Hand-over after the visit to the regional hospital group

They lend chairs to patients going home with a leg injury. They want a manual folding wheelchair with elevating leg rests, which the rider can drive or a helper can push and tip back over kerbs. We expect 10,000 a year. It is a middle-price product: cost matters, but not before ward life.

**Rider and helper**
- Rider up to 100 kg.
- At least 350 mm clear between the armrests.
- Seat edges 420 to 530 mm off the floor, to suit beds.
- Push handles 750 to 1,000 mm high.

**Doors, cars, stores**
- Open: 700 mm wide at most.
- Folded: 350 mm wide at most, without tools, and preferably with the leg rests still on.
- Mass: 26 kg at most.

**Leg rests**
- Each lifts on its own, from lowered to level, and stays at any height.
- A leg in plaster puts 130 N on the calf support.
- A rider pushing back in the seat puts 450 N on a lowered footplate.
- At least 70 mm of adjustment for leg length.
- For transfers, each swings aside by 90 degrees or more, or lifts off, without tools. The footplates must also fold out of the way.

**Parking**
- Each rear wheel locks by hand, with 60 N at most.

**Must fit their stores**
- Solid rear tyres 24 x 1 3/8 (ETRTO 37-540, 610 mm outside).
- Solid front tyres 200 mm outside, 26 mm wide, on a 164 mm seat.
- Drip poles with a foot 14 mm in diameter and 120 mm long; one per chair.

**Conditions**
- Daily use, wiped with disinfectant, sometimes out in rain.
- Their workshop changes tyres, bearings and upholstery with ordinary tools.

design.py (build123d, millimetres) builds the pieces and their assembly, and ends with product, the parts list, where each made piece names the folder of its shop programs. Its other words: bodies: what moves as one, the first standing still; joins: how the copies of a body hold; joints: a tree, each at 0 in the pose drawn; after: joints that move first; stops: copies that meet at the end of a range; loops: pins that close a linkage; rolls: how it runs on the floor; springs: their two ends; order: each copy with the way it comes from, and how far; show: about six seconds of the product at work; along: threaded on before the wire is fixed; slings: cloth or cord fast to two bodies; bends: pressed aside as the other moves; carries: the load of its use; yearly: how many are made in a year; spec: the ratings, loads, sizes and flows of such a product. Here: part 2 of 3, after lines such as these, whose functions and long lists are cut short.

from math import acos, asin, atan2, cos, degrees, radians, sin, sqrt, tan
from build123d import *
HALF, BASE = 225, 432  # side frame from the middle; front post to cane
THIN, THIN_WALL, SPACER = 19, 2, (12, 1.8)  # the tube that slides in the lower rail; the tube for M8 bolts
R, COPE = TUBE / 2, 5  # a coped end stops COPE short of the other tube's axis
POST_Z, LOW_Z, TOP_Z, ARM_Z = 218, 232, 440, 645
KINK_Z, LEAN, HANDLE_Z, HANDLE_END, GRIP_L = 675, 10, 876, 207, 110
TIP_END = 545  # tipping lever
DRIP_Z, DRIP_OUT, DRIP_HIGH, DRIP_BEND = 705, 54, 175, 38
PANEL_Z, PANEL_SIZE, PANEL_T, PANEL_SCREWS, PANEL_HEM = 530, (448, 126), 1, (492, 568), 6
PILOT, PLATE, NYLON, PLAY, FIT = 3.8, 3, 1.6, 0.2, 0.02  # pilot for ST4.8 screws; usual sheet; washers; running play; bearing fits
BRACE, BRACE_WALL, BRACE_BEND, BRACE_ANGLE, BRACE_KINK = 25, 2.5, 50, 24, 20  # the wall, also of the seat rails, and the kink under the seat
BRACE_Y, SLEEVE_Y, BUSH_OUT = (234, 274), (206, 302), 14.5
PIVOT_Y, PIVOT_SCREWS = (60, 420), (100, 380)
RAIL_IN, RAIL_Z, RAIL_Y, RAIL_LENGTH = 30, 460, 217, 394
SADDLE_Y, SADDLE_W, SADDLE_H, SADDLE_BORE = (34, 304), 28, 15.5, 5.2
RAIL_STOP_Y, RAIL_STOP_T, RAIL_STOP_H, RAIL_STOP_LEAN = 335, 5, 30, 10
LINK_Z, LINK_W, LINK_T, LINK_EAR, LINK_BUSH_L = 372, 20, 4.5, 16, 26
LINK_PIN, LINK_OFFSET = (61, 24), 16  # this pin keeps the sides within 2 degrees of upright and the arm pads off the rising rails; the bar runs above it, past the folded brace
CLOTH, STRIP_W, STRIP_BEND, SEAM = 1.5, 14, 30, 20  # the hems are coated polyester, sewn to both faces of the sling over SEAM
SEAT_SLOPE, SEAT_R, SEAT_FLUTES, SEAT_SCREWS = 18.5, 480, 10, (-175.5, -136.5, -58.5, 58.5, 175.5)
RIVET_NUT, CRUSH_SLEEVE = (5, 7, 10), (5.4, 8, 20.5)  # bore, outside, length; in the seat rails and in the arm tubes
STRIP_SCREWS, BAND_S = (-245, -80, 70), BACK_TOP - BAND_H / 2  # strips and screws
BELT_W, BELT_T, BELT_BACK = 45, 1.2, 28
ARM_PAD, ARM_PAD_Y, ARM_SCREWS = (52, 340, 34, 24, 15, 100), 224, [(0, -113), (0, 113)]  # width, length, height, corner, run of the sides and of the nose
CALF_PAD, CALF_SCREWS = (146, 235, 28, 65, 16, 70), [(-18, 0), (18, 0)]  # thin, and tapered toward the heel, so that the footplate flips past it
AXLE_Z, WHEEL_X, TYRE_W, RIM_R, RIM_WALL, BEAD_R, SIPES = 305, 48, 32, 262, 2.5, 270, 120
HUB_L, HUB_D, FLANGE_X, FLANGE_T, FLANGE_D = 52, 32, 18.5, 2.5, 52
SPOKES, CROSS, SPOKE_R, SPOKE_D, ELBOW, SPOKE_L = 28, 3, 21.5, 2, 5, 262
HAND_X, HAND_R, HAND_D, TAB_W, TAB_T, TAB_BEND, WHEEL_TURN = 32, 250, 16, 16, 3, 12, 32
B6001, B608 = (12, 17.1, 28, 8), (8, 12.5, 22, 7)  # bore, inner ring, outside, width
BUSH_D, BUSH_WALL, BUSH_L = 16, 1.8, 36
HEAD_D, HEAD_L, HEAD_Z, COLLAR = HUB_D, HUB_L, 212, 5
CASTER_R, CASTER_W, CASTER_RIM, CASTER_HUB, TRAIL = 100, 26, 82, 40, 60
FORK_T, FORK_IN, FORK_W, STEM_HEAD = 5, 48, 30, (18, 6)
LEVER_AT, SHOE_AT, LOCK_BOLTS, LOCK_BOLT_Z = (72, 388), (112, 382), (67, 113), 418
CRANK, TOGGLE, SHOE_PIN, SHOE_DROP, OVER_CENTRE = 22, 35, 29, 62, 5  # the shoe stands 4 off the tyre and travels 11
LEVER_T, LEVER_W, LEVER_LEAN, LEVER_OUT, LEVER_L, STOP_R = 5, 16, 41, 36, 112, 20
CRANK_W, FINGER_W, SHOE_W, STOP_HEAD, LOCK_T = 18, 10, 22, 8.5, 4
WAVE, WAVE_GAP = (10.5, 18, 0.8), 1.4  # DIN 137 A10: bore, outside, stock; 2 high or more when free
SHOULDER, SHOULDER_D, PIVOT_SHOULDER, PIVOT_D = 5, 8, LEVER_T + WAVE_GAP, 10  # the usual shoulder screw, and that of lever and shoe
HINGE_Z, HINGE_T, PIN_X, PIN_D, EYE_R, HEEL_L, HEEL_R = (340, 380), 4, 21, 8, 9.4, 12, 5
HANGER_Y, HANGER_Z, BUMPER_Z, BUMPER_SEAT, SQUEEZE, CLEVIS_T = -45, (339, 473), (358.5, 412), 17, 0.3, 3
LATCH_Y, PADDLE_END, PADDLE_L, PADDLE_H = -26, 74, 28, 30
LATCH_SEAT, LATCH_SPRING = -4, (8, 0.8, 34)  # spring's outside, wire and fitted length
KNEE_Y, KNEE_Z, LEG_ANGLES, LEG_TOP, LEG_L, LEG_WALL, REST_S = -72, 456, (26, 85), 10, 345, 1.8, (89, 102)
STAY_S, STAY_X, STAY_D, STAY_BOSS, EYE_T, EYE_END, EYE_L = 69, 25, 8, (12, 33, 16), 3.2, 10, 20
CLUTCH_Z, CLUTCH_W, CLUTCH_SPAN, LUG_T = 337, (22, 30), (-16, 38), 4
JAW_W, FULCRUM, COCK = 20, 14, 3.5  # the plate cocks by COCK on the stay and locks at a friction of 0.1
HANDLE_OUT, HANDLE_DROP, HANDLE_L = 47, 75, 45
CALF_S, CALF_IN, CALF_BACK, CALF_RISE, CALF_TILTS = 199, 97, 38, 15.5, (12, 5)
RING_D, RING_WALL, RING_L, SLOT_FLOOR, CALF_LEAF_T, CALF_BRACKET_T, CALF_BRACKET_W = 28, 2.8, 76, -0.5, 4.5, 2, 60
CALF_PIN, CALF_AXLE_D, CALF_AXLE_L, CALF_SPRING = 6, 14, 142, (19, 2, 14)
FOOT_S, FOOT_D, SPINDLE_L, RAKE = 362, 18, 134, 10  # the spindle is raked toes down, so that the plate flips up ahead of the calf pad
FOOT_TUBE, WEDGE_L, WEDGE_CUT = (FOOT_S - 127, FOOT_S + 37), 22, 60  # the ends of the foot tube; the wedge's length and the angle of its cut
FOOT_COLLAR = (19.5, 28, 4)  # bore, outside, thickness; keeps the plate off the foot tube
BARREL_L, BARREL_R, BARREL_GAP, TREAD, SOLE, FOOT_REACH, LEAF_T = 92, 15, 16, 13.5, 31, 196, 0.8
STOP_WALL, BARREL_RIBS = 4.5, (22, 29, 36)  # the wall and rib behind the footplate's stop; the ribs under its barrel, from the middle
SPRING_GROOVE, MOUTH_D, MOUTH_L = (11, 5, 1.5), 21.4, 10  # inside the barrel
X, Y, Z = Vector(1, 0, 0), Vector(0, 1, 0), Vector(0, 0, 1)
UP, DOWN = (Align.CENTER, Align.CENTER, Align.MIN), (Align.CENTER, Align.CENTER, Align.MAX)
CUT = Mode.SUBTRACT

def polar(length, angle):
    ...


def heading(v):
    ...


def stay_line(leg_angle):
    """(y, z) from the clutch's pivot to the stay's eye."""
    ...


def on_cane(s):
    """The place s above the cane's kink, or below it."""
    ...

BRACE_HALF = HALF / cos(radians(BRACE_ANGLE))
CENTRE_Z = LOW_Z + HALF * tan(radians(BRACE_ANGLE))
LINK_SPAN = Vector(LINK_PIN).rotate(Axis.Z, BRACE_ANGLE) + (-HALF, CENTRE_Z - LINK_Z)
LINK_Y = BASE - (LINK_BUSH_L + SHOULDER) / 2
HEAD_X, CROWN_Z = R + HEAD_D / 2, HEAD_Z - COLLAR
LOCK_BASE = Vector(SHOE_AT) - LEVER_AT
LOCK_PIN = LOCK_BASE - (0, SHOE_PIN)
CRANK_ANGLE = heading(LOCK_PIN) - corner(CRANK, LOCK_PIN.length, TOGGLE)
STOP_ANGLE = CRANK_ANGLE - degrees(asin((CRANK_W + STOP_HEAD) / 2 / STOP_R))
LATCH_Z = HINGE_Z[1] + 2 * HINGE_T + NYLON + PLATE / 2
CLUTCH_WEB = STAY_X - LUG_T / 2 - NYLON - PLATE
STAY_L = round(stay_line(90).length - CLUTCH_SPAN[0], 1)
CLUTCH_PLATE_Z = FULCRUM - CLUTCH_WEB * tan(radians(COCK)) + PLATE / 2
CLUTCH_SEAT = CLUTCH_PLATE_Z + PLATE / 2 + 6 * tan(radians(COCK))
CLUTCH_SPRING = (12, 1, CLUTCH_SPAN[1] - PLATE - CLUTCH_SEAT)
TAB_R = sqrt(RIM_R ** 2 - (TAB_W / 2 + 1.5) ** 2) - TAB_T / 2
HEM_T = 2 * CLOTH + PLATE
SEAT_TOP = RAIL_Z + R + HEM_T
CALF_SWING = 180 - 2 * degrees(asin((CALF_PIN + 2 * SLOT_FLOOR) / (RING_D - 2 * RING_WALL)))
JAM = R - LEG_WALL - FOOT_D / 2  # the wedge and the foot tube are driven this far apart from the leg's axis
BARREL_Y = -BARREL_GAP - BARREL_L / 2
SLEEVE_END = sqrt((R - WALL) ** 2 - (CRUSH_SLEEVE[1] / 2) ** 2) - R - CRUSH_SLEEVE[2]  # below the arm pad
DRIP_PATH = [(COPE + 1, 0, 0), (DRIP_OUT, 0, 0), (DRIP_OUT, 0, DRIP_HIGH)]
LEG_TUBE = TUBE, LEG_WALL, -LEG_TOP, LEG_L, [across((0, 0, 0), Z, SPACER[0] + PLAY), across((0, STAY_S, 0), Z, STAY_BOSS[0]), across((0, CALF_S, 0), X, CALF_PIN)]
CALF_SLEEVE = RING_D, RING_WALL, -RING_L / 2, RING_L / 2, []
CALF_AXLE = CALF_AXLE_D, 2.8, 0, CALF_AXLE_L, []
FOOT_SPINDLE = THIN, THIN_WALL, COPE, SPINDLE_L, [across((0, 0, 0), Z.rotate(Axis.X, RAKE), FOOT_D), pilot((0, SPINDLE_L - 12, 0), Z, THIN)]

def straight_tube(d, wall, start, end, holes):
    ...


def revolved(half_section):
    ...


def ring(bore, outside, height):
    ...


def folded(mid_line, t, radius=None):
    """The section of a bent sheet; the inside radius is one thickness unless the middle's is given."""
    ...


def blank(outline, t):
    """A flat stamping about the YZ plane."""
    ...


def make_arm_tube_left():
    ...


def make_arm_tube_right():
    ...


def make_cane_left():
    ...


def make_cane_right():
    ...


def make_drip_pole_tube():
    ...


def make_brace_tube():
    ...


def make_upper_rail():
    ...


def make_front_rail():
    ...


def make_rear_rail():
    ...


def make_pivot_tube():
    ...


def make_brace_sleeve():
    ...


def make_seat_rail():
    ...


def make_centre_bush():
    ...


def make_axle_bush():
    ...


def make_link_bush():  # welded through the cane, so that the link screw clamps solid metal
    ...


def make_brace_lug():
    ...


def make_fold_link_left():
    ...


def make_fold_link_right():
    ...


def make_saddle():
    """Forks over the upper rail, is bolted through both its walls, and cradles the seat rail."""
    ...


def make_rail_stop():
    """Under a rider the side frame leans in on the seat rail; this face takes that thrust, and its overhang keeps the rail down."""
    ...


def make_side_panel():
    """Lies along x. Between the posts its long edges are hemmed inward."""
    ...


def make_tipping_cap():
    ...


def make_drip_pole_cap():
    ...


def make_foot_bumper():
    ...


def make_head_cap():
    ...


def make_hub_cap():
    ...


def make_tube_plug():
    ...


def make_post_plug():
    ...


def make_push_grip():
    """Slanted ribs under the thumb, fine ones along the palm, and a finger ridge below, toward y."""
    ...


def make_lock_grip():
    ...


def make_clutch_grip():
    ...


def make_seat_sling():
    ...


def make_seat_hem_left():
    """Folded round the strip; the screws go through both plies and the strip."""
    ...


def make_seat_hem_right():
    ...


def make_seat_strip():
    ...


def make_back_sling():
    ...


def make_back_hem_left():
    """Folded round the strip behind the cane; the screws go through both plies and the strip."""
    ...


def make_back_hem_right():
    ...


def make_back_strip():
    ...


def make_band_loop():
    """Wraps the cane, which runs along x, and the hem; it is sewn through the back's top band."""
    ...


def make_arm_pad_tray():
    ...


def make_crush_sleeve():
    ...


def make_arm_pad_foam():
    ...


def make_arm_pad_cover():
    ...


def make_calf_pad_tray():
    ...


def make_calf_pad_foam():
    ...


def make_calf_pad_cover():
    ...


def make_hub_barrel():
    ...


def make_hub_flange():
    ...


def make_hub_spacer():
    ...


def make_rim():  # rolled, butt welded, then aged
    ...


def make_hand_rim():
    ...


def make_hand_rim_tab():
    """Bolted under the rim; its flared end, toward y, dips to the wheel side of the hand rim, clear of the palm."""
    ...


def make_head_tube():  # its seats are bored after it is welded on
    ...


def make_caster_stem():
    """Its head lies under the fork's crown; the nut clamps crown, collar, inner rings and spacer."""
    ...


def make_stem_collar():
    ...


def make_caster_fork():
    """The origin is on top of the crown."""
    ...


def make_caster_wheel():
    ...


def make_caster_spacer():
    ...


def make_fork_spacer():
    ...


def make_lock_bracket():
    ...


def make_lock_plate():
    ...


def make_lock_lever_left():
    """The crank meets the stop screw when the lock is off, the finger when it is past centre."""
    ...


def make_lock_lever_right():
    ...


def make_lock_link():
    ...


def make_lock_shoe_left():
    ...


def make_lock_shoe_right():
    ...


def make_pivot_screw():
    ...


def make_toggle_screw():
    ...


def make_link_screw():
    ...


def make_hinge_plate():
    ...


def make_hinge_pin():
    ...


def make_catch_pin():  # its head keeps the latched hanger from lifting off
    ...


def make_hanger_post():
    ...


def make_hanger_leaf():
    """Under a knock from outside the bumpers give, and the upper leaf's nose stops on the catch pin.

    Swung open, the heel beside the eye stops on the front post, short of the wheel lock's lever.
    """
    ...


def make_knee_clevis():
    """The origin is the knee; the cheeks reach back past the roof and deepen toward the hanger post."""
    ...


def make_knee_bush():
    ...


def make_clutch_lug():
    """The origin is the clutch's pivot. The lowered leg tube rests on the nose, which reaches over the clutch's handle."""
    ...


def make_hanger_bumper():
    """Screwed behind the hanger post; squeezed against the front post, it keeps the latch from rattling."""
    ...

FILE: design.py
def make_latch_left():
    """The origin is its pivot. The tooth hooks behind the catch pin, the tongue carries the spring, the heel stops between the posts.

    A thumb frees it by pressing the paddle, behind the front post, inward.
    """
    pin, spring, clear, heel = -LATCH_Y, HANGER_Y - LATCH_Y, PIN_D / 2 + 0.1, PIN_X + 4
    with BuildPart() as latch:
        with BuildSketch(Plane.XZ):
            add(folded([(30, 0), (-19, 0), (-19, -PADDLE_H - 5)], PLATE))
        extrude(amount=PADDLE_END + 10, both=True)
        with BuildSketch() as outline:
            Polygon((-30, spring - 8), (LATCH_SEAT, spring - 8), (LATCH_SEAT, spring - 2.3), (3, spring - 2.3), (3, spring + 2.3), (LATCH_SEAT, spring + 2.3),
                    (LATCH_SEAT, -10), (6, -10), (10, -7.9), (heel, -7.9), (heel, 9.4), (6, 9.4), (-clear, 15), (-clear, pin + clear), (2.5, pin + clear), (2.5, pin + 8),
                    (-7, pin + 22), (-7, PADDLE_END), (-30, PADDLE_END), align=None)
            fillet(outline.vertices(), 0.8)
            Circle((SHOULDER_D + PLAY) / 2, mode=CUT)
        extrude(amount=2 * PADDLE_H, both=True, mode=Mode.INTERSECT)
        with BuildSketch(Plane.YZ) as flange:
            Polygon((spring - 8, 5), (spring - 8, -16), (PADDLE_END - PADDLE_L - 6, -16), (PADDLE_END - PADDLE_L, -PADDLE_H), (PADDLE_END, -PADDLE_H), (PADDLE_END, 5), align=None)
            fillet(flange.vertices().sort_by(Axis.Y)[:4], 4)
        extrude(amount=30, both=True, mode=Mode.INTERSECT)
    return latch.part


def make_latch_right():
    return mirror(make_latch_left(), Plane.YZ)


def coil(outside, wire, length):
    return ring(outside - 2 * wire, outside, length)


def make_latch_spring():
    return coil(*LATCH_SPRING)


# Legs, stays and footplates

def make_leg_tube():
    return straight_tube(*LEG_TUBE)


def make_stay_boss():  # welded through both walls of the leg tube and tapped M6
    d, length, tapped = STAY_BOSS
    with BuildPart() as boss:
        Cylinder(d / 2, length, align=UP)
        Cylinder(3, tapped, align=UP, mode=CUT)
        Cylinder(2.5, tapped + 3, align=UP, mode=CUT)
    return boss.part


def make_stay_rod():
    """Hangs from its flattened eye at the origin; its M8 thread takes the stop nut and, over the whole travel, the clutch plate's edges."""
    flat = EYE_END - EYE_L
    with BuildPart() as rod:
        with BuildSketch(Plane.XY.offset(flat)):
            Rectangle(EYE_T, 1.96 * STAY_D)
        extrude(amount=EYE_L)
        with BuildSketch(Plane.XY.offset(flat)):
            Rectangle(EYE_T, 1.96 * STAY_D)
        with BuildSketch(Plane.XY.offset(flat - 1.2 * STAY_D)):
            Circle(STAY_D / 2)
        loft()
        extrude(rod.faces().sort_by(Axis.Z)[0], amount=STAY_L + 8 + flat - 1.2 * STAY_D)
        with Locations(Plane.YZ):
            Hole(4.1)
    return rod.part


def make_clutch_housing():
    """The stay runs along z through both legs; the web has the pivot and the window that the plate rocks in."""
    web, low, high = CLUTCH_WEB + PLATE / 2, CLUTCH_SPAN[0] + PLATE / 2, CLUTCH_SPAN[1] - PLATE / 2
    narrow, wide = (w / 2 for w in CLUTCH_W)
    with BuildPart() as housing:
        with BuildSketch(Plane.YZ):
            add(folded([(-9, low), (web, low), (web, high), (-9, high)], PLATE))
        extrude(amount=wide, both=True)
        with BuildSketch(Plane.XZ):  # the lower leg clears the hanger post
            Polygon((narrow, CLUTCH_SPAN[0]), (wide, CLUTCH_SPAN[0]), (wide, 8), (narrow, -4), align=None)
            mirror(about=Plane.YZ)
        extrude(amount=STAY_X, both=True, mode=CUT)
        fillet(housing.edges().filter_by(Axis.Z).group_by(Axis.Y)[0], 4)
        Hole(STAY_D / 2 + PLAY)
        with BuildSketch(Plane.XZ):
            Circle((SHOULDER_D + PLAY) / 2)
            with Locations((0, FULCRUM + 2.1)):
                RectangleRounded(JAW_W + 1, 4.2, 0.5)
        extrude(amount=-STAY_X, mode=CUT)
    return housing.part


def make_clutch_plate():
    """The spring and the leg's weight cock it on the stay; pressing its handle down squares it."""
    with BuildPart() as plate:
        with BuildSketch(Plane.YZ):
            add(folded([(0, 0), (HANDLE_OUT, 0), polar(HANDLE_L, -HANDLE_DROP) + X * HANDLE_OUT], PLATE, 2.5 * PLATE))
        extrude(amount=LEVER_W / 2, both=True)
        fillet(plate.edges().filter_by(lambda edge: abs(edge.length - PLATE) < 0.01).group_by(Axis.Y)[-1], 3)
        with BuildSketch(), Locations((0, 7)):
            RectangleRounded(JAW_W, 38, 3)
        extrude(amount=PLATE / 2, both=True)
        Hole((STAY_D + PLAY) / 2)
    return plate.part


def make_clutch_spring():
    return coil(*CLUTCH_SPRING)


def make_calf_sleeve():
    """Turns on the leg tube; the pin in its slot keeps it there and ends its swing."""
    with BuildPart() as sleeve:
        add(straight_tube(*CALF_SLEEVE))
        with Locations((0, 0, SLOT_FLOOR)):
            Box(2 * RING_D, CALF_PIN + 2 * PLAY, RING_D, align=UP, mode=CUT)
    return sleeve.part


def make_calf_leaf():
    with BuildSketch() as outline:
        half = [(RING_D / 2, RING_L / 2), (20, RING_L / 2), (CALF_BACK + 12.5, 8)]
        Polygon(*[(y, -z) for y, z in half], *reversed(half), align=None)
        fillet(outline.vertices().group_by(Axis.X)[-1], 12)
        fillet(outline.vertices().sort_by(Axis.X)[:4], 2)
        with Locations((CALF_BACK, 0)):
            Circle(4.2, mode=CUT)
    return blank(outline, CALF_LEAF_T)


def make_calf_axle():
    return straight_tube(*CALF_AXLE)


def make_calf_spring():
    """Presses the bracket on the leaf, so that the pad keeps its tilt."""
    return coil(*CALF_SPRING)


def make_calf_bracket():
    """Its ears tilt on the axle, which runs along y, until the web meets the sleeve."""
    t = CALF_BRACKET_T
    far, web = CALF_AXLE_L - CALF_SPRING[2] - t / 2, CALF_RISE - t / 2
    with BuildPart() as bracket:
        with BuildSketch(Plane.YZ):
            add(folded([(t / 2, -12), (t / 2, web), (far, web), (far, -12)], t))
        extrude(amount=CALF_BRACKET_W / 2, both=True)
        fillet(bracket.edges().filter_by(Axis.Y).group_by(Axis.Z)[0], 10)
        with Locations(Plane.XZ):
            Hole(CALF_AXLE_D / 2 + PLAY)
        with Locations([(0, CALF_IN + x) for x, _ in CALF_SCREWS]):
            Hole(2.75)
    return bracket.part


def mitred(length, bore):
    """Stands on the origin; the top is cut on the slant."""
    with BuildPart() as piece:
        add(ring(bore, FOOT_D, length + FOOT_D))
        split(bisect_by=Plane((0, 0, length), z_dir=Z.rotate(Axis.X, WEDGE_CUT)), keep=Keep.BOTTOM)
    return piece.part


def make_foot_tube():
    return mitred(FOOT_TUBE[1] - FOOT_TUBE[0], FOOT_D - 2 * THIN_WALL)


def make_foot_wedge():
    return mitred(WEDGE_L, 8)  # tapped M8


def make_foot_spindle():
    return straight_tube(*FOOT_SPINDLE)


def make_foot_collar():
    return ring(*FOOT_COLLAR)


def barrel_bore():
    """One half, with the leaf spring's groove. The mouth is relieved, so that the spindle bears over a rib, not on the barrel's edge."""
    with BuildPart() as bore:
        with BuildSketch(Plane.YZ):
            Circle(THIN / 2 + PLAY)
            with Locations((0, -THIN / 2)):
                RectangleRounded(*SPRING_GROOVE)
        extrude(amount=BARREL_L / 2, taper=-0.6)
        with BuildSketch(Plane.YZ.offset(BARREL_L / 2 - MOUTH_L)):
            Circle(MOUTH_D / 2)
        extrude(amount=MOUTH_L, taper=-0.6)
    return bore.part

def make_footplate():
    """Turns about x. The ribbed plate reaches along y; its edge beside the barrel stops against the foot tube."""
    heel, half, rows = FOOT_D / 2, BARREL_L / 2, range(42, 160, 38)
    stop = half + 2 + heel
    with BuildSketch() as outline:
        with BuildLine():
            Polyline((0, heel), (66, heel))
            ThreePointArc((66, heel), (71, 95), (64, FOOT_REACH))
            Line((64, FOOT_REACH), (0, FOOT_REACH))
            mirror(about=Plane.YZ)
        make_face()
        fillet(outline.vertices().group_by(Axis.Y)[-1], 14)
        fillet(outline.vertices().group_by(Axis.Y)[0], 6)
    with BuildPart() as plate:
        with BuildSketch(Plane.XY.offset(-SOLE)):
            add(outline.sketch)
        extrude(amount=SOLE - TREAD, taper=1)
        fillet(plate.edges().group_by(Axis.Z)[-1], 3)
        with BuildSketch(Plane.XY.offset(-SOLE)):
            Rectangle(BARREL_L, 2 * BARREL_R + 0.5)
        extrude(amount=SOLE + BARREL_R, taper=0.6)
        fillet(plate.edges().group_by(Axis.Z)[-1].filter_by(Axis.X), BARREL_R - 0.5)
        with BuildSketch(Plane.XY.offset(-SOLE)):
            add(outline.sketch)
            offset(amount=-3)
            with Locations([(s * x, 0) for s in (1, -1) for x in (22, 42, stop)]):
                Rectangle(2, 2 * FOOT_REACH, mode=CUT)
            Rectangle(FOOT_REACH, 2 * (heel + STOP_WALL), mode=CUT)
            with GridLocations(2 * stop, 0, 2, 1):  # the outer rib backs the stop
                Rectangle(STOP_WALL, 2 * rows.start, mode=CUT)
            with Locations([(0, y) for y in (22, 32, *rows)]):
                Rectangle(FOOT_REACH, 2, mode=CUT)
            for k, y in enumerate(rows):
                for x, wide in ((-32, -20), (0, 44), (32, -20)):
                    diagonal = Vector(wide * (-1) ** k, rows.step)
                    with Locations((x, y + rows.step / 2)):
                        Rectangle(diagonal.length, 2, rotation=heading(diagonal), mode=CUT)
        extrude(amount=SOLE - TREAD - 2.8, taper=0.6, mode=CUT)
        with BuildPart(mode=CUT):  # hollows under the barrel
            with BuildSketch(Plane.XY.offset(-SOLE)), Locations((0, -0.3)):
                Rectangle(BARREL_L - 8, 22.5)
                with Locations([(s * x, 0) for s in (1, -1) for x in BARREL_RIBS]):
                    Rectangle(3, 2 * BARREL_R, mode=CUT)
            extrude(amount=SOLE - 9, taper=0.6)
            with BuildSketch(Plane.YZ):
                Circle(BARREL_R - 1.5)
                RectangleRounded(18, 32, 4)
            extrude(amount=half, both=True, mode=CUT)
        with BuildPart(mode=CUT):
            add(barrel_bore())
            mirror(about=Plane.YZ)
    return plate.part


def make_foot_spring():
    """A bowed leaf that hooks over the barrel's end, lies in its groove and rubs on the spindle."""
    t, hook = LEAF_T, -BARREL_L / 2 - 1
    with BuildPart() as leaf:
        with BuildSketch(Plane.YZ):
            add(folded([(hook, -6), (hook, 0.9), (-20, t / 2 - 0.2), (0, 2.6 - t / 2), (20, t / 2 - 0.2)], t, (4.5 * t, 6 * t, 6 * t)))
        extrude(amount=4, both=True)
    return leaf.part


# Bought parts

HEXAGON = {5: (8, 3.5, 4.7, 6.2), 6: (10, 4, 5.2, 7), 8: (13, 5.3, 6.8, 9.2), 12: (18, 7.5, 10.8, 14.4)}  # flats, head, nut, nut with its insert


def make_bolt(d, length):
    with BuildPart() as bolt:
        with BuildSketch():
            RegularPolygon(HEXAGON[d][0] / 2, 6, major_radius=False)
        extrude(amount=HEXAGON[d][1])
        Cylinder(d / 2, length, align=DOWN)
    return bolt.part


def make_nut(d):
    flats, _, height, overall = HEXAGON[d]
    with BuildPart() as nut:
        with BuildSketch():
            RegularPolygon(flats / 2, 6, major_radius=False)
        extrude(amount=height)
        Cylinder(0.42 * flats, overall, align=UP)
        Hole(d / 2)
    return nut.part


def make_dome_nut():
    with BuildPart() as nut:
        Cylinder(6.1, 16, align=UP)
        fillet(nut.edges().sort_by(Axis.Z)[-1], 6)
        with BuildSketch():
            RegularPolygon(6.5, 6, major_radius=False)
        extrude(amount=6.4)
        Cylinder(4, 9.6, align=UP, mode=CUT)
    return nut.part


def make_screw(d, length, head=None, height=None):
    with BuildPart() as screw:
        Cylinder((head or 1.9 * d) / 2, height or 0.75 * d, align=UP)
        fillet(screw.edges().sort_by(Axis.Z)[-1], 0.4 if head else 2)
        Cylinder(d / 2, length, align=DOWN)
    return screw.part


def make_bearing(size, outer):
    bore, inner, outside, width = size
    return ring(inner + 0.6, outside, width) if outer else ring(bore, inner, width)


def make_wave_washer():
    """Bowed between the lever or shoe and the screw's head, which presses its crown down."""
    bore, outside, t = WAVE
    with BuildPart() as washer:
        with BuildSketch(Plane.XZ):
            with BuildLine():
                ThreePointArc((-outside / 2, t / 2), (0, WAVE_GAP + PLAY - t / 2), (outside / 2, t / 2))
            trace(line_width=t)
        extrude(amount=outside, both=True)
        add(ring(bore, outside - 0.2, 2 * WAVE_GAP), mode=Mode.INTERSECT)
    return washer.part


def make_insert():
    return revolved([(2.5, 0), (3, 0), (3, -8), (2.5, -8)])

def make_rear_tyre():
    with BuildPart() as tyre:
        with BuildSketch(Plane.XZ):
            with Locations((0, AXLE_Z - TYRE_W / 2)):
                Circle(TYRE_W / 2)
                with PolarLocations(TYRE_W / 2, 4, 54, 96):
                    Rectangle(2, 1.2, mode=CUT)
            with Locations((0, BEAD_R)):
                Rectangle(TYRE_W, 12, mode=CUT)
                Rectangle(20, 10, align=(Align.CENTER, Align.MIN))
        revolve(axis=Axis.X)
        with BuildSketch(Plane.YZ.offset(11), Plane.ZY.offset(11)), PolarLocations(AXLE_Z - 7, SIPES, 1):  # shoulder blocks
            Rectangle(8, 2)
        extrude(amount=TYRE_W / 2, mode=CUT)
    return tyre.part


def make_caster_tyre():
    with BuildPart() as tyre:
        with BuildSketch(Plane.XZ) as half:
            Polygon((0, CASTER_RIM + 3), (1.5, CASTER_RIM + 3), (2, CASTER_RIM + 0.3), (11, CASTER_RIM), (CASTER_W / 2, CASTER_RIM + 2), (CASTER_W / 2, CASTER_R), (0, CASTER_R), align=None)
            fillet(half.vertices().group_by(Axis.Y)[-1].sort_by(Axis.X)[-1], 12)
            mirror(about=Plane.YZ)
        revolve(axis=Axis.X)
    return tyre.part


def make_spoke():
    """Along z from its elbow; the head lies toward y."""
    with BuildPart() as spoke:
        with BuildLine():
            FilletPolyline((0, 0, SPOKE_L), (0, 0, 0), (0, ELBOW, 0), radius=1.5)
        with BuildSketch(Plane.XY.offset(SPOKE_L)):
            Circle(SPOKE_D / 2)
        sweep()
        with BuildSketch(Plane.ZX.offset(ELBOW)):
            Circle(1.9)
        extrude(amount=1.2)
    return spoke.part


def make_nipple():
    return revolved([(1, -10), (2, -10), (2, 0), (3.2, 0), (3.2, 2.5), (1, 2.5)])


def make_lap_belt():
    """Webbing and buckle; its end tabs lie under the rear seat screws."""
    rail = HALF - RAIL_IN
    with BuildPart() as belt:
        with BuildSketch():
            add(folded([(-rail - 9, -20), (-rail - 9, BELT_BACK), (rail + 9, BELT_BACK), (rail + 9, -20)], BELT_T, 18))
        extrude(amount=BELT_W, dir=Z)
        with GridLocations(2 * rail, 0, 2, 1):
            Box(18, 28, BELT_T, align=UP)
            Hole(2.75)
        with BuildSketch(Plane.XZ.offset(-BELT_BACK)), Locations((0, BELT_W / 2)):
            RectangleRounded(100, BELT_W + 8, 5)
            with Locations((8, 0)), GridLocations(0, BELT_W + 18, 1, 2):
                Circle(10, mode=CUT)
        extrude(amount=6, both=True)
        with BuildSketch(Plane.XZ.offset(1 - BELT_BACK)), Locations([(x, BELT_W / 2) for x in (-42, -32, 32, 42)]):
            Rectangle(5, BELT_W)
        extrude(amount=6, mode=CUT)
    return belt.part


# Places

def facing(way, x=0, y=0, z=0):
    """Stands a round piece at this point with its axis along way."""
    return Plane((x, y, z), z_dir=way).location


def mirrored(place):
    plane = Plane(place)
    origin, x_dir, z_dir = (Vector(-v.X, v.Y, v.Z) for v in (plane.origin, plane.x_dir, plane.z_dir))
    return Plane(origin, -x_dir, z_dir).location


def both(frames, *places):
    """The left side's copies, then the right side's."""
    return [frames[0] * p for p in places] + [mirrored(frames[1] * p) for p in places]


def moved(frames, place):
    return [frame * place for frame in frames]


def laced(k):
    """The places of spoke k and its nipple: three-cross, heads in and out in turn."""
    flange, lead, angle = (-1) ** k, (-1) ** (k // 2), (k + 0.5) * 360 / SPOKES
    radial, head = Z.rotate(Axis.X, angle), -X * flange * lead
    hole = Vector(flange * (FLANGE_X + FLANGE_T / 2), 0, SPOKE_R).rotate(Axis.X, angle + lead * CROSS * 720 / SPOKES)
    eye, reach = radial * (RIM_R + RIM_WALL / 2), ELBOW - FLANGE_T / 2 - 0.15
    way = (eye - hole + head * reach).normalized()
    spoke = Plane(hole, head.cross(way), way).location * Pos(0, -reach, 0)
    seat = (eye - spoke.position).dot(way) + RIM_WALL / 2 + 3.2 * tan(radians(way.get_angle(radial)))
    return spoke, spoke * Pos(0, 0, seat)


FLAT, ACROSS, QUARTERS = Rot(0, 90, 0), Rot(0, 0, -90), [Rot(a, 0, 0) for a in range(0, 360, 90)]
SIDE = [Pos(HALF, 0, 0)] * 2
CANE = moved(SIDE, Pos(0, BASE, KINK_Z))
ARM = moved(SIDE, Pos(0, ARM_PAD_Y, ARM_Z + R))
DIAGONAL = [Pos(HALF, y, LOW_Z) * Rot(0, 0, 90) * Rot(BRACE_ANGLE, 0, 0) for y in BRACE_Y]
LINK_END = moved(DIAGONAL, Pos(BRACE / 2, BRACE_HALF + LINK_PIN[0], LINK_PIN[1]))
RAIL = [Pos(RAIL_IN - HALF, RAIL_Y, 0)] * 2  # each brace carries the far seat rail
WHEEL = moved(SIDE, Pos(WHEEL_X, BASE, AXLE_Z) * Rot(WHEEL_TURN, 0, 0))
HEAD = moved(SIDE, Pos(HEAD_X, 0, HEAD_Z))
CASTER = moved(SIDE, Pos(HEAD_X, TRAIL, CASTER_R) * Rot(11, 0, 0))
LOCK = moved(SIDE, Pos(PLATE / 2 + LOCK_T, *LEVER_AT))
LEVER = moved(LOCK, Pos(LEVER_T / 2, 0, 0) * Rot(-LEVER_LEAN, 0, 0))
SHOE = moved(LOCK, Pos(LEVER_T / 2, LOCK_BASE.X, LOCK_BASE.Y))
LATCH = moved(SIDE, Pos(-PIN_X, LATCH_Y, LATCH_Z))
KNEE = moved(SIDE, Pos(0, KNEE_Y, KNEE_Z))
LEG = [KNEE[0] * Rot(-a, 0, 0) for a in LEG_ANGLES]
CLUTCH = [Pos(HALF - STAY_X, KNEE_Y, CLUTCH_Z) * Rot(heading(stay_line(a)) - 90, 0, 0) for a in LEG_ANGLES]
STAY = [frame * Pos(0, 0, stay_line(a).length) for frame, a in zip(CLUTCH, LEG_ANGLES)]
JAW = moved(CLUTCH, Pos(0, 0, CLUTCH_PLATE_Z) * Rot(0, -COCK, 0))
CALF_ARM = moved(LEG, Pos(-CALF_LEAF_T / 2, CALF_BACK, -CALF_S))
CALF_PIVOT = [frame * Rot(90 + tilt, 0, 0) for frame, tilt in zip(CALF_ARM, CALF_TILTS)]
CALF = moved(CALF_PIVOT, Pos(-CALF_IN, 0, CALF_RISE))
FOOT = moved(LEG, Pos(0, JAM, -FOOT_S) * Rot(RAKE, 0, 0))
LINK_TURN = 90 - heading(LINK_SPAN) + degrees(asin(LINK_OFFSET / LINK_SPAN.length))
CRANK_PIN, STOP = polar(CRANK, CRANK_ANGLE), polar(STOP_R, STOP_ANGLE)
LOCK_PIVOTS, TOGGLE_PINS = (Vector(), LOCK_BASE), (CRANK_PIN, LOCK_PIN)
SEAT_HEADS = [Pos(0, y, SEAT_TOP + BELT_T * (y == SEAT_SCREWS[-1])) for y in SEAT_SCREWS]
LACING = [laced(k) for k in range(SPOKES)]

if __name__ == "__main__":
    def fit(piece, frames, *places):
        return [place * piece for place in both(frames, *(places or [Pos()]))]

    nut5, nut6, nut8, nut12 = (make_nut(d) for d in (5, 6, 8, 12))
    short_screw, long_screw, toggle_screw = make_screw(4.8, 13), make_screw(4.8, 19), make_toggle_screw()
    washer, nylon_washer, plug, centre_bush = ring(5.3, 10, 1), ring(8.4, 16, NYLON), make_post_plug(), make_centre_bush()
    hub_seats = [facing(X, x) for x in (-HUB_L / 2, HUB_L / 2 - B6001[3])]
    head_seats = [Pos(0, 0, z) for z in (0, HEAD_L - B6001[3])]
    caster_seats = [facing(X, x) for x in (-CASTER_HUB / 2, CASTER_HUB / 2 - B608[3])]
    assembly = Compound(children=[
        Pos(0, RAIL_Y, RAIL_Z + R) * make_seat_sling(),  # Seat sling-1
        Pos(0, RAIL_Y + SEAT_SCREWS[-1], SEAT_TOP) * make_lap_belt(),  # Lap belt-1
        Pos(0, BASE, KINK_Z) * make_back_sling(),  # Back sling-1
        Pos(HALF, 0, ARM_Z) * make_arm_tube_left(),  # Arm tube left-1
        Pos(-HALF, 0, ARM_Z) * make_arm_tube_right(),  # Arm tube right-1
        Pos(HALF, BASE, KINK_Z) * make_cane_left(),  # Cane left-1
        Pos(-HALF, BASE, KINK_Z) * make_cane_right(),  # Cane right-1
        *fit(make_upper_rail(), SIDE, Pos(0, 0, TOP_Z)),  # Upper rail
        *fit(make_front_rail(), SIDE, Pos(0, 0, LOW_Z)),  # Front rail
        *fit(make_rear_rail(), SIDE, Pos(0, BASE, LOW_Z)),  # Rear rail
        *fit(make_tipping_cap(), SIDE, facing(Y, 0, TIP_END, LOW_Z)),  # Tipping cap
        *fit(plug, SIDE, facing(-Z, 0, 0, POST_Z)),  # Post plug
        *fit(make_push_grip(), SIDE, Pos(0, BASE + HANDLE_END, HANDLE_Z) * Rot(-90, 0, 0)),  # Push grip
        Pos((CANE[0] * on_cane(DRIP_Z - KINK_Z)).position) * make_drip_pole_tube(),  # Drip pole tube-1
        Pos((CANE[0] * on_cane(DRIP_Z - KINK_Z)).position + DRIP_PATH[-1]) * make_drip_pole_cap(),  # Drip pole cap-1
        *fit(make_side_panel(), SIDE, Pos(R + PANEL_T / 2, BASE / 2, PANEL_Z) * ACROSS),  # Side panel
        *fit(short_screw, SIDE, *[facing(X, R + PANEL_T, y, z) for y in (0, BASE) for z in PANEL_SCREWS]),  # Panel screw
        *fit(make_arm_pad_tray(), ARM),  # Arm pad tray
        *fit(make_arm_pad_foam(), ARM),  # Arm pad foam
        *fit(make_arm_pad_cover(), ARM),  # Arm pad cover
        *fit(make_insert(), ARM, *[facing(-Z, x, y) for x, y in ARM_SCREWS]),  # Arm pad insert
        *fit(make_crush_sleeve(), ARM, *[Pos(x, y, SLEEVE_END) for x, y in ARM_SCREWS]),  # Crush sleeve
        *fit(make_screw(5, 30), ARM, *[facing(-Z, x, y, SLEEVE_END) for x, y in ARM_SCREWS]),  # Arm pad screw
        *fit(make_saddle(), SIDE, *[Pos(0, y, TOP_Z) * ACROSS for y in SADDLE_Y]),  # Saddle
        *fit(make_screw(5, 40), SIDE, *[Pos(0, y, TOP_Z + SADDLE_H) for y in SADDLE_Y]),  # Saddle screw
        *fit(nut5, SIDE, *[facing(-Z, 0, y, TOP_Z - SADDLE_H) for y in SADDLE_Y]),  # Saddle nut
        *fit(make_rail_stop(), SIDE, Pos(0, RAIL_STOP_Y, TOP_Z) * ACROSS),  # Rail stop
        *fit(make_pivot_tube(), SIDE, Pos(0, PIVOT_Y[0], LOW_Z)),  # Pivot tube
        *fit(short_screw, SIDE, *[facing(-Z, 0, y, LOW_Z - R) for y in PIVOT_SCREWS]),  # Rail screw
        *fit(make_brace_sleeve(), SIDE, Pos(0, SLEEVE_Y[0], LOW_Z)),  # Brace sleeve
        *fit(make_brace_tube(), DIAGONAL),  # Brace tube
        *fit(make_seat_rail(), RAIL, Pos(0, 0, RAIL_Z)),  # Seat rail
        *fit(ring(*RIVET_NUT), RAIL, *[facing(-Z, 0, y, RAIL_Z + R) for y in SEAT_SCREWS]),  # Rivet nut
        *fit(make_tube_plug(), RAIL, *[facing(Y * s, 0, s * RAIL_LENGTH / 2, RAIL_Z) for s in (-1, 1)]),  # Tube plug
        *[Pos(0, y, CENTRE_Z) * Rot(0, 0, turn) * centre_bush for y, turn in zip(BRACE_Y, (0, 180))],  # Centre bush
        facing(Y, 0, BRACE_Y[1] + BUSH_OUT + PLAY, CENTRE_Z) * make_bolt(8, 80),  # Centre bolt-1
        facing(-Y, 0, BRACE_Y[0] - BUSH_OUT, CENTRE_Z) * nut8,  # Centre nut-1
        *fit(make_brace_lug(), LINK_END, Pos(LINK_T / 2, 0, -LINK_PIN[1])),  # Brace lug
        Pos(HALF, LINK_Y, LINK_Z) * Rot(0, LINK_TURN, 0) * make_fold_link_left(),  # Fold link left-1
        Pos(-HALF, LINK_Y, LINK_Z) * Rot(0, -LINK_TURN, 0) * make_fold_link_right(),  # Fold link right-1
        *fit(toggle_screw, LINK_END, facing(X, LINK_T)),  # Lug screw
        *fit(nut6, LINK_END, facing(-X)),  # Lug nut
        *fit(make_link_bush(), SIDE, Pos(0, BASE, LINK_Z)),  # Link bush
        *fit(make_link_screw(), SIDE, facing(-Y, 0, BASE - LINK_BUSH_L / 2, LINK_Z)),  # Link screw
        *fit(nut6, SIDE, facing(Y, 0, BASE + LINK_BUSH_L / 2, LINK_Z)),  # Link nut
        Pos(0, RAIL_Y, RAIL_Z + R) * make_seat_hem_left(),  # Seat hem left-1
        Pos(0, RAIL_Y, RAIL_Z + R) * make_seat_hem_right(),  # Seat hem right-1
        *fit(make_seat_strip(), RAIL, Pos(0, 0, RAIL_Z + R + HEM_T / 2) * FLAT),  # Seat strip
        *fit(washer, RAIL, *SEAT_HEADS),  # Seat washer
        *fit(make_screw(5, 20), RAIL, *moved(SEAT_HEADS, Pos(0, 0, 1))),  # Seat screw
        Pos(HALF, BASE, KINK_Z) * make_back_hem_left(),  # Back hem left-1
        Pos(-HALF, BASE, KINK_Z) * make_back_hem_right(),  # Back hem right-1
        *fit(make_band_loop(), CANE, on_cane(BAND_S) * FLAT),  # Band loop
        *fit(washer, CANE, on_cane(BAND_S) * facing(Y, 0, R + HEM_T + CLOTH)),  # Band washer
        *fit(long_screw, CANE, on_cane(BAND_S) * facing(Y, 0, R + HEM_T + CLOTH + 1)),  # Band screw
        *fit(make_back_strip(), CANE),  # Back strip
        *fit(washer, CANE, *[on_cane(s) * facing(Y, 0, R + HEM_T) for s in STRIP_SCREWS]),  # Back washer

        *fit(long_screw, CANE, *[on_cane(s) * facing(Y, 0, R + HEM_T + 1) for s in STRIP_SCREWS]),  # Back screw
        *fit(make_axle_bush(), WHEEL, Pos(-HUB_L / 2 - BUSH_L, 0, 0) * ACROSS),  # Axle bush
        *fit(make_bolt(12, 110), WHEEL, facing(X, HUB_L / 2)),  # Axle bolt
        *fit(nut12, WHEEL, facing(-X, -HUB_L / 2 - BUSH_L)),  # Axle nut
        *fit(make_bearing(B6001, False), WHEEL, *hub_seats),  # Hub inner ring
        *fit(make_bearing(B6001, True), WHEEL, *hub_seats),  # Hub outer ring
        *fit(make_hub_spacer(), WHEEL, Pos(B6001[3] - HUB_L / 2, 0, 0) * ACROSS),  # Hub spacer
        *fit(make_hub_barrel(), WHEEL, facing(X)),  # Hub barrel
        *fit(make_hub_flange(), WHEEL, *[Pos(s * (FLANGE_X + FLANGE_T / 2), 0, 0) * Rot(s * 180 / SPOKES, 0, 0) for s in (-1, 1)]),  # Hub flange
        *fit(make_hub_cap(), WHEEL, facing(X, HUB_L / 2)),  # Hub cap
        *fit(make_spoke(), WHEEL, *[spoke for spoke, _ in LACING]),  # Spoke
        *fit(make_nipple(), WHEEL, *[nipple for _, nipple in LACING]),  # Nipple
        *fit(make_rim(), WHEEL),  # Rim
        *fit(make_rear_tyre(), WHEEL),  # Rear tyre
        *fit(make_hand_rim(), WHEEL, Pos(HAND_X, 0, 0)),  # Hand rim
        *fit(make_hand_rim_tab(), WHEEL, *moved(QUARTERS, Pos(0, 0, TAB_R) * ACROSS)),  # Hand rim tab
        *fit(make_screw(5, 14), WHEEL, *moved(QUARTERS, Pos(0, 0, RIM_R + RIM_WALL))),  # Tab screw
        *fit(nut5, WHEEL, *moved(QUARTERS, facing(-Z, 0, 0, TAB_R - TAB_T / 2))),  # Tab nut
        *fit(make_head_tube(), HEAD, Pos(0, 0, HEAD_L / 2)),  # Head tube
        *fit(make_bearing(B6001, False), HEAD, *head_seats),  # Head inner ring
        *fit(make_bearing(B6001, True), HEAD, *head_seats),  # Head outer ring
        *fit(make_hub_spacer(), HEAD, Pos(0, 0, B6001[3]) * Rot(90, 0, 0)),  # Head spacer
        *fit(nut12, HEAD, Pos(0, 0, HEAD_L)),  # Stem nut
        *fit(make_head_cap(), HEAD, Pos(0, 0, HEAD_L) * Rot(0, 0, 90)),  # Head cap
        *fit(make_caster_stem(), HEAD, Pos(0, 0, -COLLAR)),  # Caster stem
        *fit(make_stem_collar(), HEAD, Rot(-90, 0, 0)),  # Stem collar
        *fit(make_caster_fork(), HEAD, Pos(0, 0, -COLLAR)),  # Caster fork
        *fit(make_caster_wheel(), CASTER),  # Caster wheel
        *fit(make_caster_tyre(), CASTER),  # Caster tyre
        *fit(make_bearing(B608, False), CASTER, *caster_seats),  # Caster inner ring
        *fit(make_bearing(B608, True), CASTER, *caster_seats),  # Caster outer ring
        *fit(make_caster_spacer(), CASTER, Pos(B608[3] - CASTER_HUB / 2, 0, 0) * ACROSS),  # Caster spacer
        *fit(make_fork_spacer(), CASTER, *[Pos(x, 0, 0) * ACROSS for x in (-FORK_IN / 2, CASTER_HUB / 2)]),  # Fork spacer
        *fit(make_bolt(8, 70), CASTER, facing(X, FORK_IN / 2 + FORK_T)),  # Caster bolt
        *fit(nut8, CASTER, facing(-X, -FORK_IN / 2 - FORK_T)),  # Caster nut
        *fit(make_lock_bracket(), SIDE, Pos(0, sum(LOCK_BOLTS) / 2, LOCK_BOLT_Z)),  # Lock bracket
        *fit(make_lock_plate(), LOCK, Pos(-LOCK_T / 2, 0, 0)),  # Lock plate
        *fit(make_bolt(6, 20), SIDE, *[facing(X, PLATE / 2 + LOCK_T, y, LOCK_BOLT_Z) for y in LOCK_BOLTS]),  # Mount bolt
        *fit(ring(6.4, 12, 1.6), SIDE, *[facing(-X, -PLATE / 2, y, LOCK_BOLT_Z) for y in LOCK_BOLTS]),  # Mount washer
        *fit(nut6, SIDE, *[facing(-X, -PLATE / 2 - 1.6, y, LOCK_BOLT_Z) for y in LOCK_BOLTS]),  # Mount nut
        *fit(make_screw(5, 12, STOP_HEAD, 5), LOCK, facing(X, 0, STOP.X, STOP.Y)),  # Stop screw

        *fit(nut5, LOCK, facing(-X, -LOCK_T, STOP.X, STOP.Y)),  # Stop nut
        LEVER[0] * make_lock_lever_left(),  # Lock lever left-1
        mirrored(LEVER[1]) * make_lock_lever_right(),  # Lock lever right-1
        *fit(make_lock_grip(), LEVER, Pos(LEVER_OUT, 0, LEVER_L)),  # Lock grip
        SHOE[0] * make_lock_shoe_left(),  # Lock shoe left-1
        mirrored(SHOE[1]) * make_lock_shoe_right(),  # Lock shoe right-1
        *fit(make_lock_link(), LOCK, Pos(LEVER_T + NYLON + PLATE / 2, CRANK_PIN.X, CRANK_PIN.Y) * Rot(heading(LOCK_PIN - CRANK_PIN), 0, 0)),  # Lock link
        *fit(make_pivot_screw(), LOCK, *[facing(X, 0, p.X, p.Y) for p in LOCK_PIVOTS]),  # Pivot screw
        *fit(make_wave_washer(), LOCK, *[facing(X, LEVER_T, p.X, p.Y) for p in LOCK_PIVOTS]),  # Wave washer
        *fit(nut6, LOCK, *[facing(-X, -LOCK_T, p.X, p.Y) for p in LOCK_PIVOTS]),  # Pivot nut
        *fit(toggle_screw, LOCK, *[facing(X, LEVER_T, p.X, p.Y) for p in TOGGLE_PINS]),  # Toggle screw
        *fit(nylon_washer, LOCK, *[facing(X, LEVER_T, p.X, p.Y) for p in TOGGLE_PINS]),  # Toggle washer
        *fit(nut6, LOCK, *[facing(-X, 0, p.X, p.Y) for p in TOGGLE_PINS]),  # Toggle nut
        *fit(make_hinge_plate(), SIDE, *[Pos(0, 0, z + HINGE_T / 2) * FLAT for z in HINGE_Z]),  # Hinge plate
        *fit(make_hinge_pin(), SIDE, *[Pos(PIN_X, 0, z) for z in HINGE_Z]),  # Hinge pin
        *fit(make_catch_pin(), SIDE, Pos(-PIN_X, 0, HINGE_Z[1])),  # Catch pin
        *fit(make_hanger_post(), SIDE, Pos(0, HANGER_Y, HANGER_Z[0]) * ACROSS * Rot(90, 0, 0)),  # Hanger post
        *fit(plug, SIDE, facing(-Z, 0, HANGER_Y, HANGER_Z[0]), Pos(0, HANGER_Y, HANGER_Z[1])),  # Hanger plug
        *fit(make_hanger_leaf(), SIDE, *[Pos(0, 0, z + 1.5 * HINGE_T) * FLAT for z in HINGE_Z]),  # Hanger leaf
        *fit(make_hanger_bumper(), SIDE, *[Pos(0, HANGER_Y, z) * Rot(-90, 0, 0) for z in BUMPER_Z]),  # Hanger bumper
        *fit(short_screw, SIDE, *[facing(Y, 0, HANGER_Y + BUMPER_SEAT, z) for z in BUMPER_Z]),  # Bumper screw
        LATCH[0] * make_latch_left(),  # Latch left-1
        mirrored(LATCH[1]) * make_latch_right(),  # Latch right-1
        *fit(make_latch_spring(), LATCH, facing(X, LATCH_SEAT, HANGER_Y - LATCH_Y)),  # Latch spring
        *fit(toggle_screw, LATCH, Pos(0, 0, -PLATE / 2 - NYLON)),  # Latch screw
        *fit(nylon_washer, LATCH, Pos(0, 0, -PLATE / 2 - NYLON)),  # Latch washer
        *fit(nut6, LATCH, facing(-Z, 0, 0, -PLATE / 2 - NYLON - HINGE_T)),  # Latch nut
        *fit(make_knee_clevis(), KNEE),  # Knee clevis
        *fit(make_knee_bush(), KNEE, ACROSS),  # Knee bush
        *fit(make_bolt(8, 40), KNEE, facing(X, R + PLAY + CLEVIS_T)),  # Knee bolt
        *fit(nut8, KNEE, facing(-X, -R - PLAY - CLEVIS_T)),  # Knee nut
        *fit(make_clutch_lug(), SIDE, Pos(0, KNEE_Y, CLUTCH_Z)),  # Clutch lug
        *fit(toggle_screw, SIDE, facing(-X, -LUG_T / 2, KNEE_Y, CLUTCH_Z)),  # Clutch screw
        *fit(nylon_washer, SIDE, facing(-X, -LUG_T / 2, KNEE_Y, CLUTCH_Z)),  # Clutch washer
        *fit(nut6, SIDE, facing(X, LUG_T / 2, KNEE_Y, CLUTCH_Z)),  # Clutch nut
        *fit(make_clutch_housing(), CLUTCH, ACROSS),  # Clutch housing
        *fit(make_clutch_plate(), JAW, ACROSS),  # Clutch plate
        *fit(make_clutch_grip(), JAW, Pos(HANDLE_OUT, 0, 0) * Rot(0, 90 + HANDLE_DROP, 0) * Pos(0, 0, HANDLE_L)),  # Clutch grip
        *fit(make_clutch_spring(), CLUTCH, Pos(0, 0, CLUTCH_SEAT)),  # Clutch spring
        *fit(make_stay_rod(), STAY),  # Stay rod
        *fit(make_dome_nut(), STAY, facing(-Z, 0, 0, -STAY_L)),  # Stay end nut
        *fit(make_leg_tube(), LEG, Rot(0, 0, 90) * Rot(-90, 0, 0)),  # Leg tube
        *fit(make_stay_boss(), LEG, facing(X, SHOULDER / 2 - STAY_X, 0, -STAY_S)),  # Stay boss
        *fit(toggle_screw, LEG, facing(-X, SHOULDER / 2 - STAY_X, 0, -STAY_S)),  # Stay screw
        *fit(ring(3.6, CALF_PIN, 26), LEG, facing(-Y, 0, R - 0.5, -CALF_S)),  # Calf pin
        *fit(make_calf_sleeve(), LEG, Pos(0, 0, -CALF_S) * Rot(0, 0, -CALF_SWING / 2) * Rot(90, 0, 0)),  # Calf sleeve
        *fit(make_calf_leaf(), LEG, Pos(0, 0, -CALF_S)),  # Calf leaf
        *fit(make_calf_axle(), CALF_ARM, Rot(0, 0, 90)),  # Calf axle
        *fit(make_calf_spring(), CALF_ARM, facing(X, -CALF_AXLE_L)),  # Calf spring
        *fit(ring(8.4, 24, 2), CALF_ARM, facing(-X, -CALF_AXLE_L)),  # Calf washer
        *fit(make_bolt(8, 160), CALF_ARM, facing(X, CALF_LEAF_T)),  # Calf bolt
        *fit(nut8, CALF_ARM, facing(-X, -CALF_AXLE_L - 2)),  # Calf nut
        *fit(make_calf_bracket(), CALF_PIVOT, Rot(0, 0, 90)),  # Calf bracket
        *fit(make_calf_pad_tray(), CALF),  # Calf pad tray
        *fit(make_calf_pad_foam(), CALF),  # Calf pad foam
        *fit(make_calf_pad_cover(), CALF),  # Calf pad cover
        *fit(make_insert(), CALF, *[facing(-Z, x, y) for x, y in CALF_SCREWS]),  # Calf pad insert
        *fit(make_screw(5, 10), CALF, *[facing(-Z, x, y, -CALF_BRACKET_T) for x, y in CALF_SCREWS]),  # Calf pad screw
        *fit(make_foot_tube(), LEG, Pos(0, JAM, -FOOT_TUBE[1])),  # Foot tube
        *fit(make_foot_wedge(), LEG, Pos(0, -JAM, WEDGE_L - FOOT_TUBE[0] - 2 * JAM * tan(radians(WEDGE_CUT))) * Rot(180, 0, 0)),  # Foot wedge
        *fit(ring(8.4, 21, 4), LEG, facing(-Z, 0, -JAM, -FOOT_TUBE[1])),  # Wedge washer
        *fit(make_bolt(8, 190), LEG, facing(-Z, 0, -JAM, -FOOT_TUBE[1] - 4)),  # Wedge bolt
        *fit(make_foot_spindle(), FOOT, Rot(0, 0, 180)),  # Foot spindle
        *fit(make_foot_collar(), FOOT, facing(Y, 0, -BARREL_GAP)),  # Foot collar
        *fit(make_footplate(), FOOT, Pos(0, BARREL_Y, 0) * Rot(0, 0, 90)),  # Footplate
        *fit(make_foot_spring(), FOOT, Pos(0, BARREL_Y, -12)),  # Foot spring
        *fit(make_foot_bumper(), FOOT, Pos(0, -SPINDLE_L, 0) * Rot(90, 0, 0)),  # Foot bumper
        *fit(short_screw, FOOT, facing(-Z, 0, 12 - SPINDLE_L, -12.7)),  # Spindle screw
    ])


# The product

def made(material, finish, *names, **more):
    return {name: {"folder": name.lower().replace(" ", "_"), "material": material, "finish": finish, **more} for name in names}


def bought(what, *names, **more):
    return {name: {"bought": what, **more} for name in names}


def thread(male, d, pitch, start, end):
    return [{"male": male, "d": d, "pitch": pitch, "from": [0, 0, start], "to": [0, 0, end]}]


def put(way, travel, *copies, **more):
    return {"put": copies, "from": way, "travel": travel, **more}


def group(name, first, *steps):
    return {"group": name, "steps": [{"put": [first]}, *steps]}


def pair(joint, value):
    return {f"left {joint}": value, f"right {joint}": value}
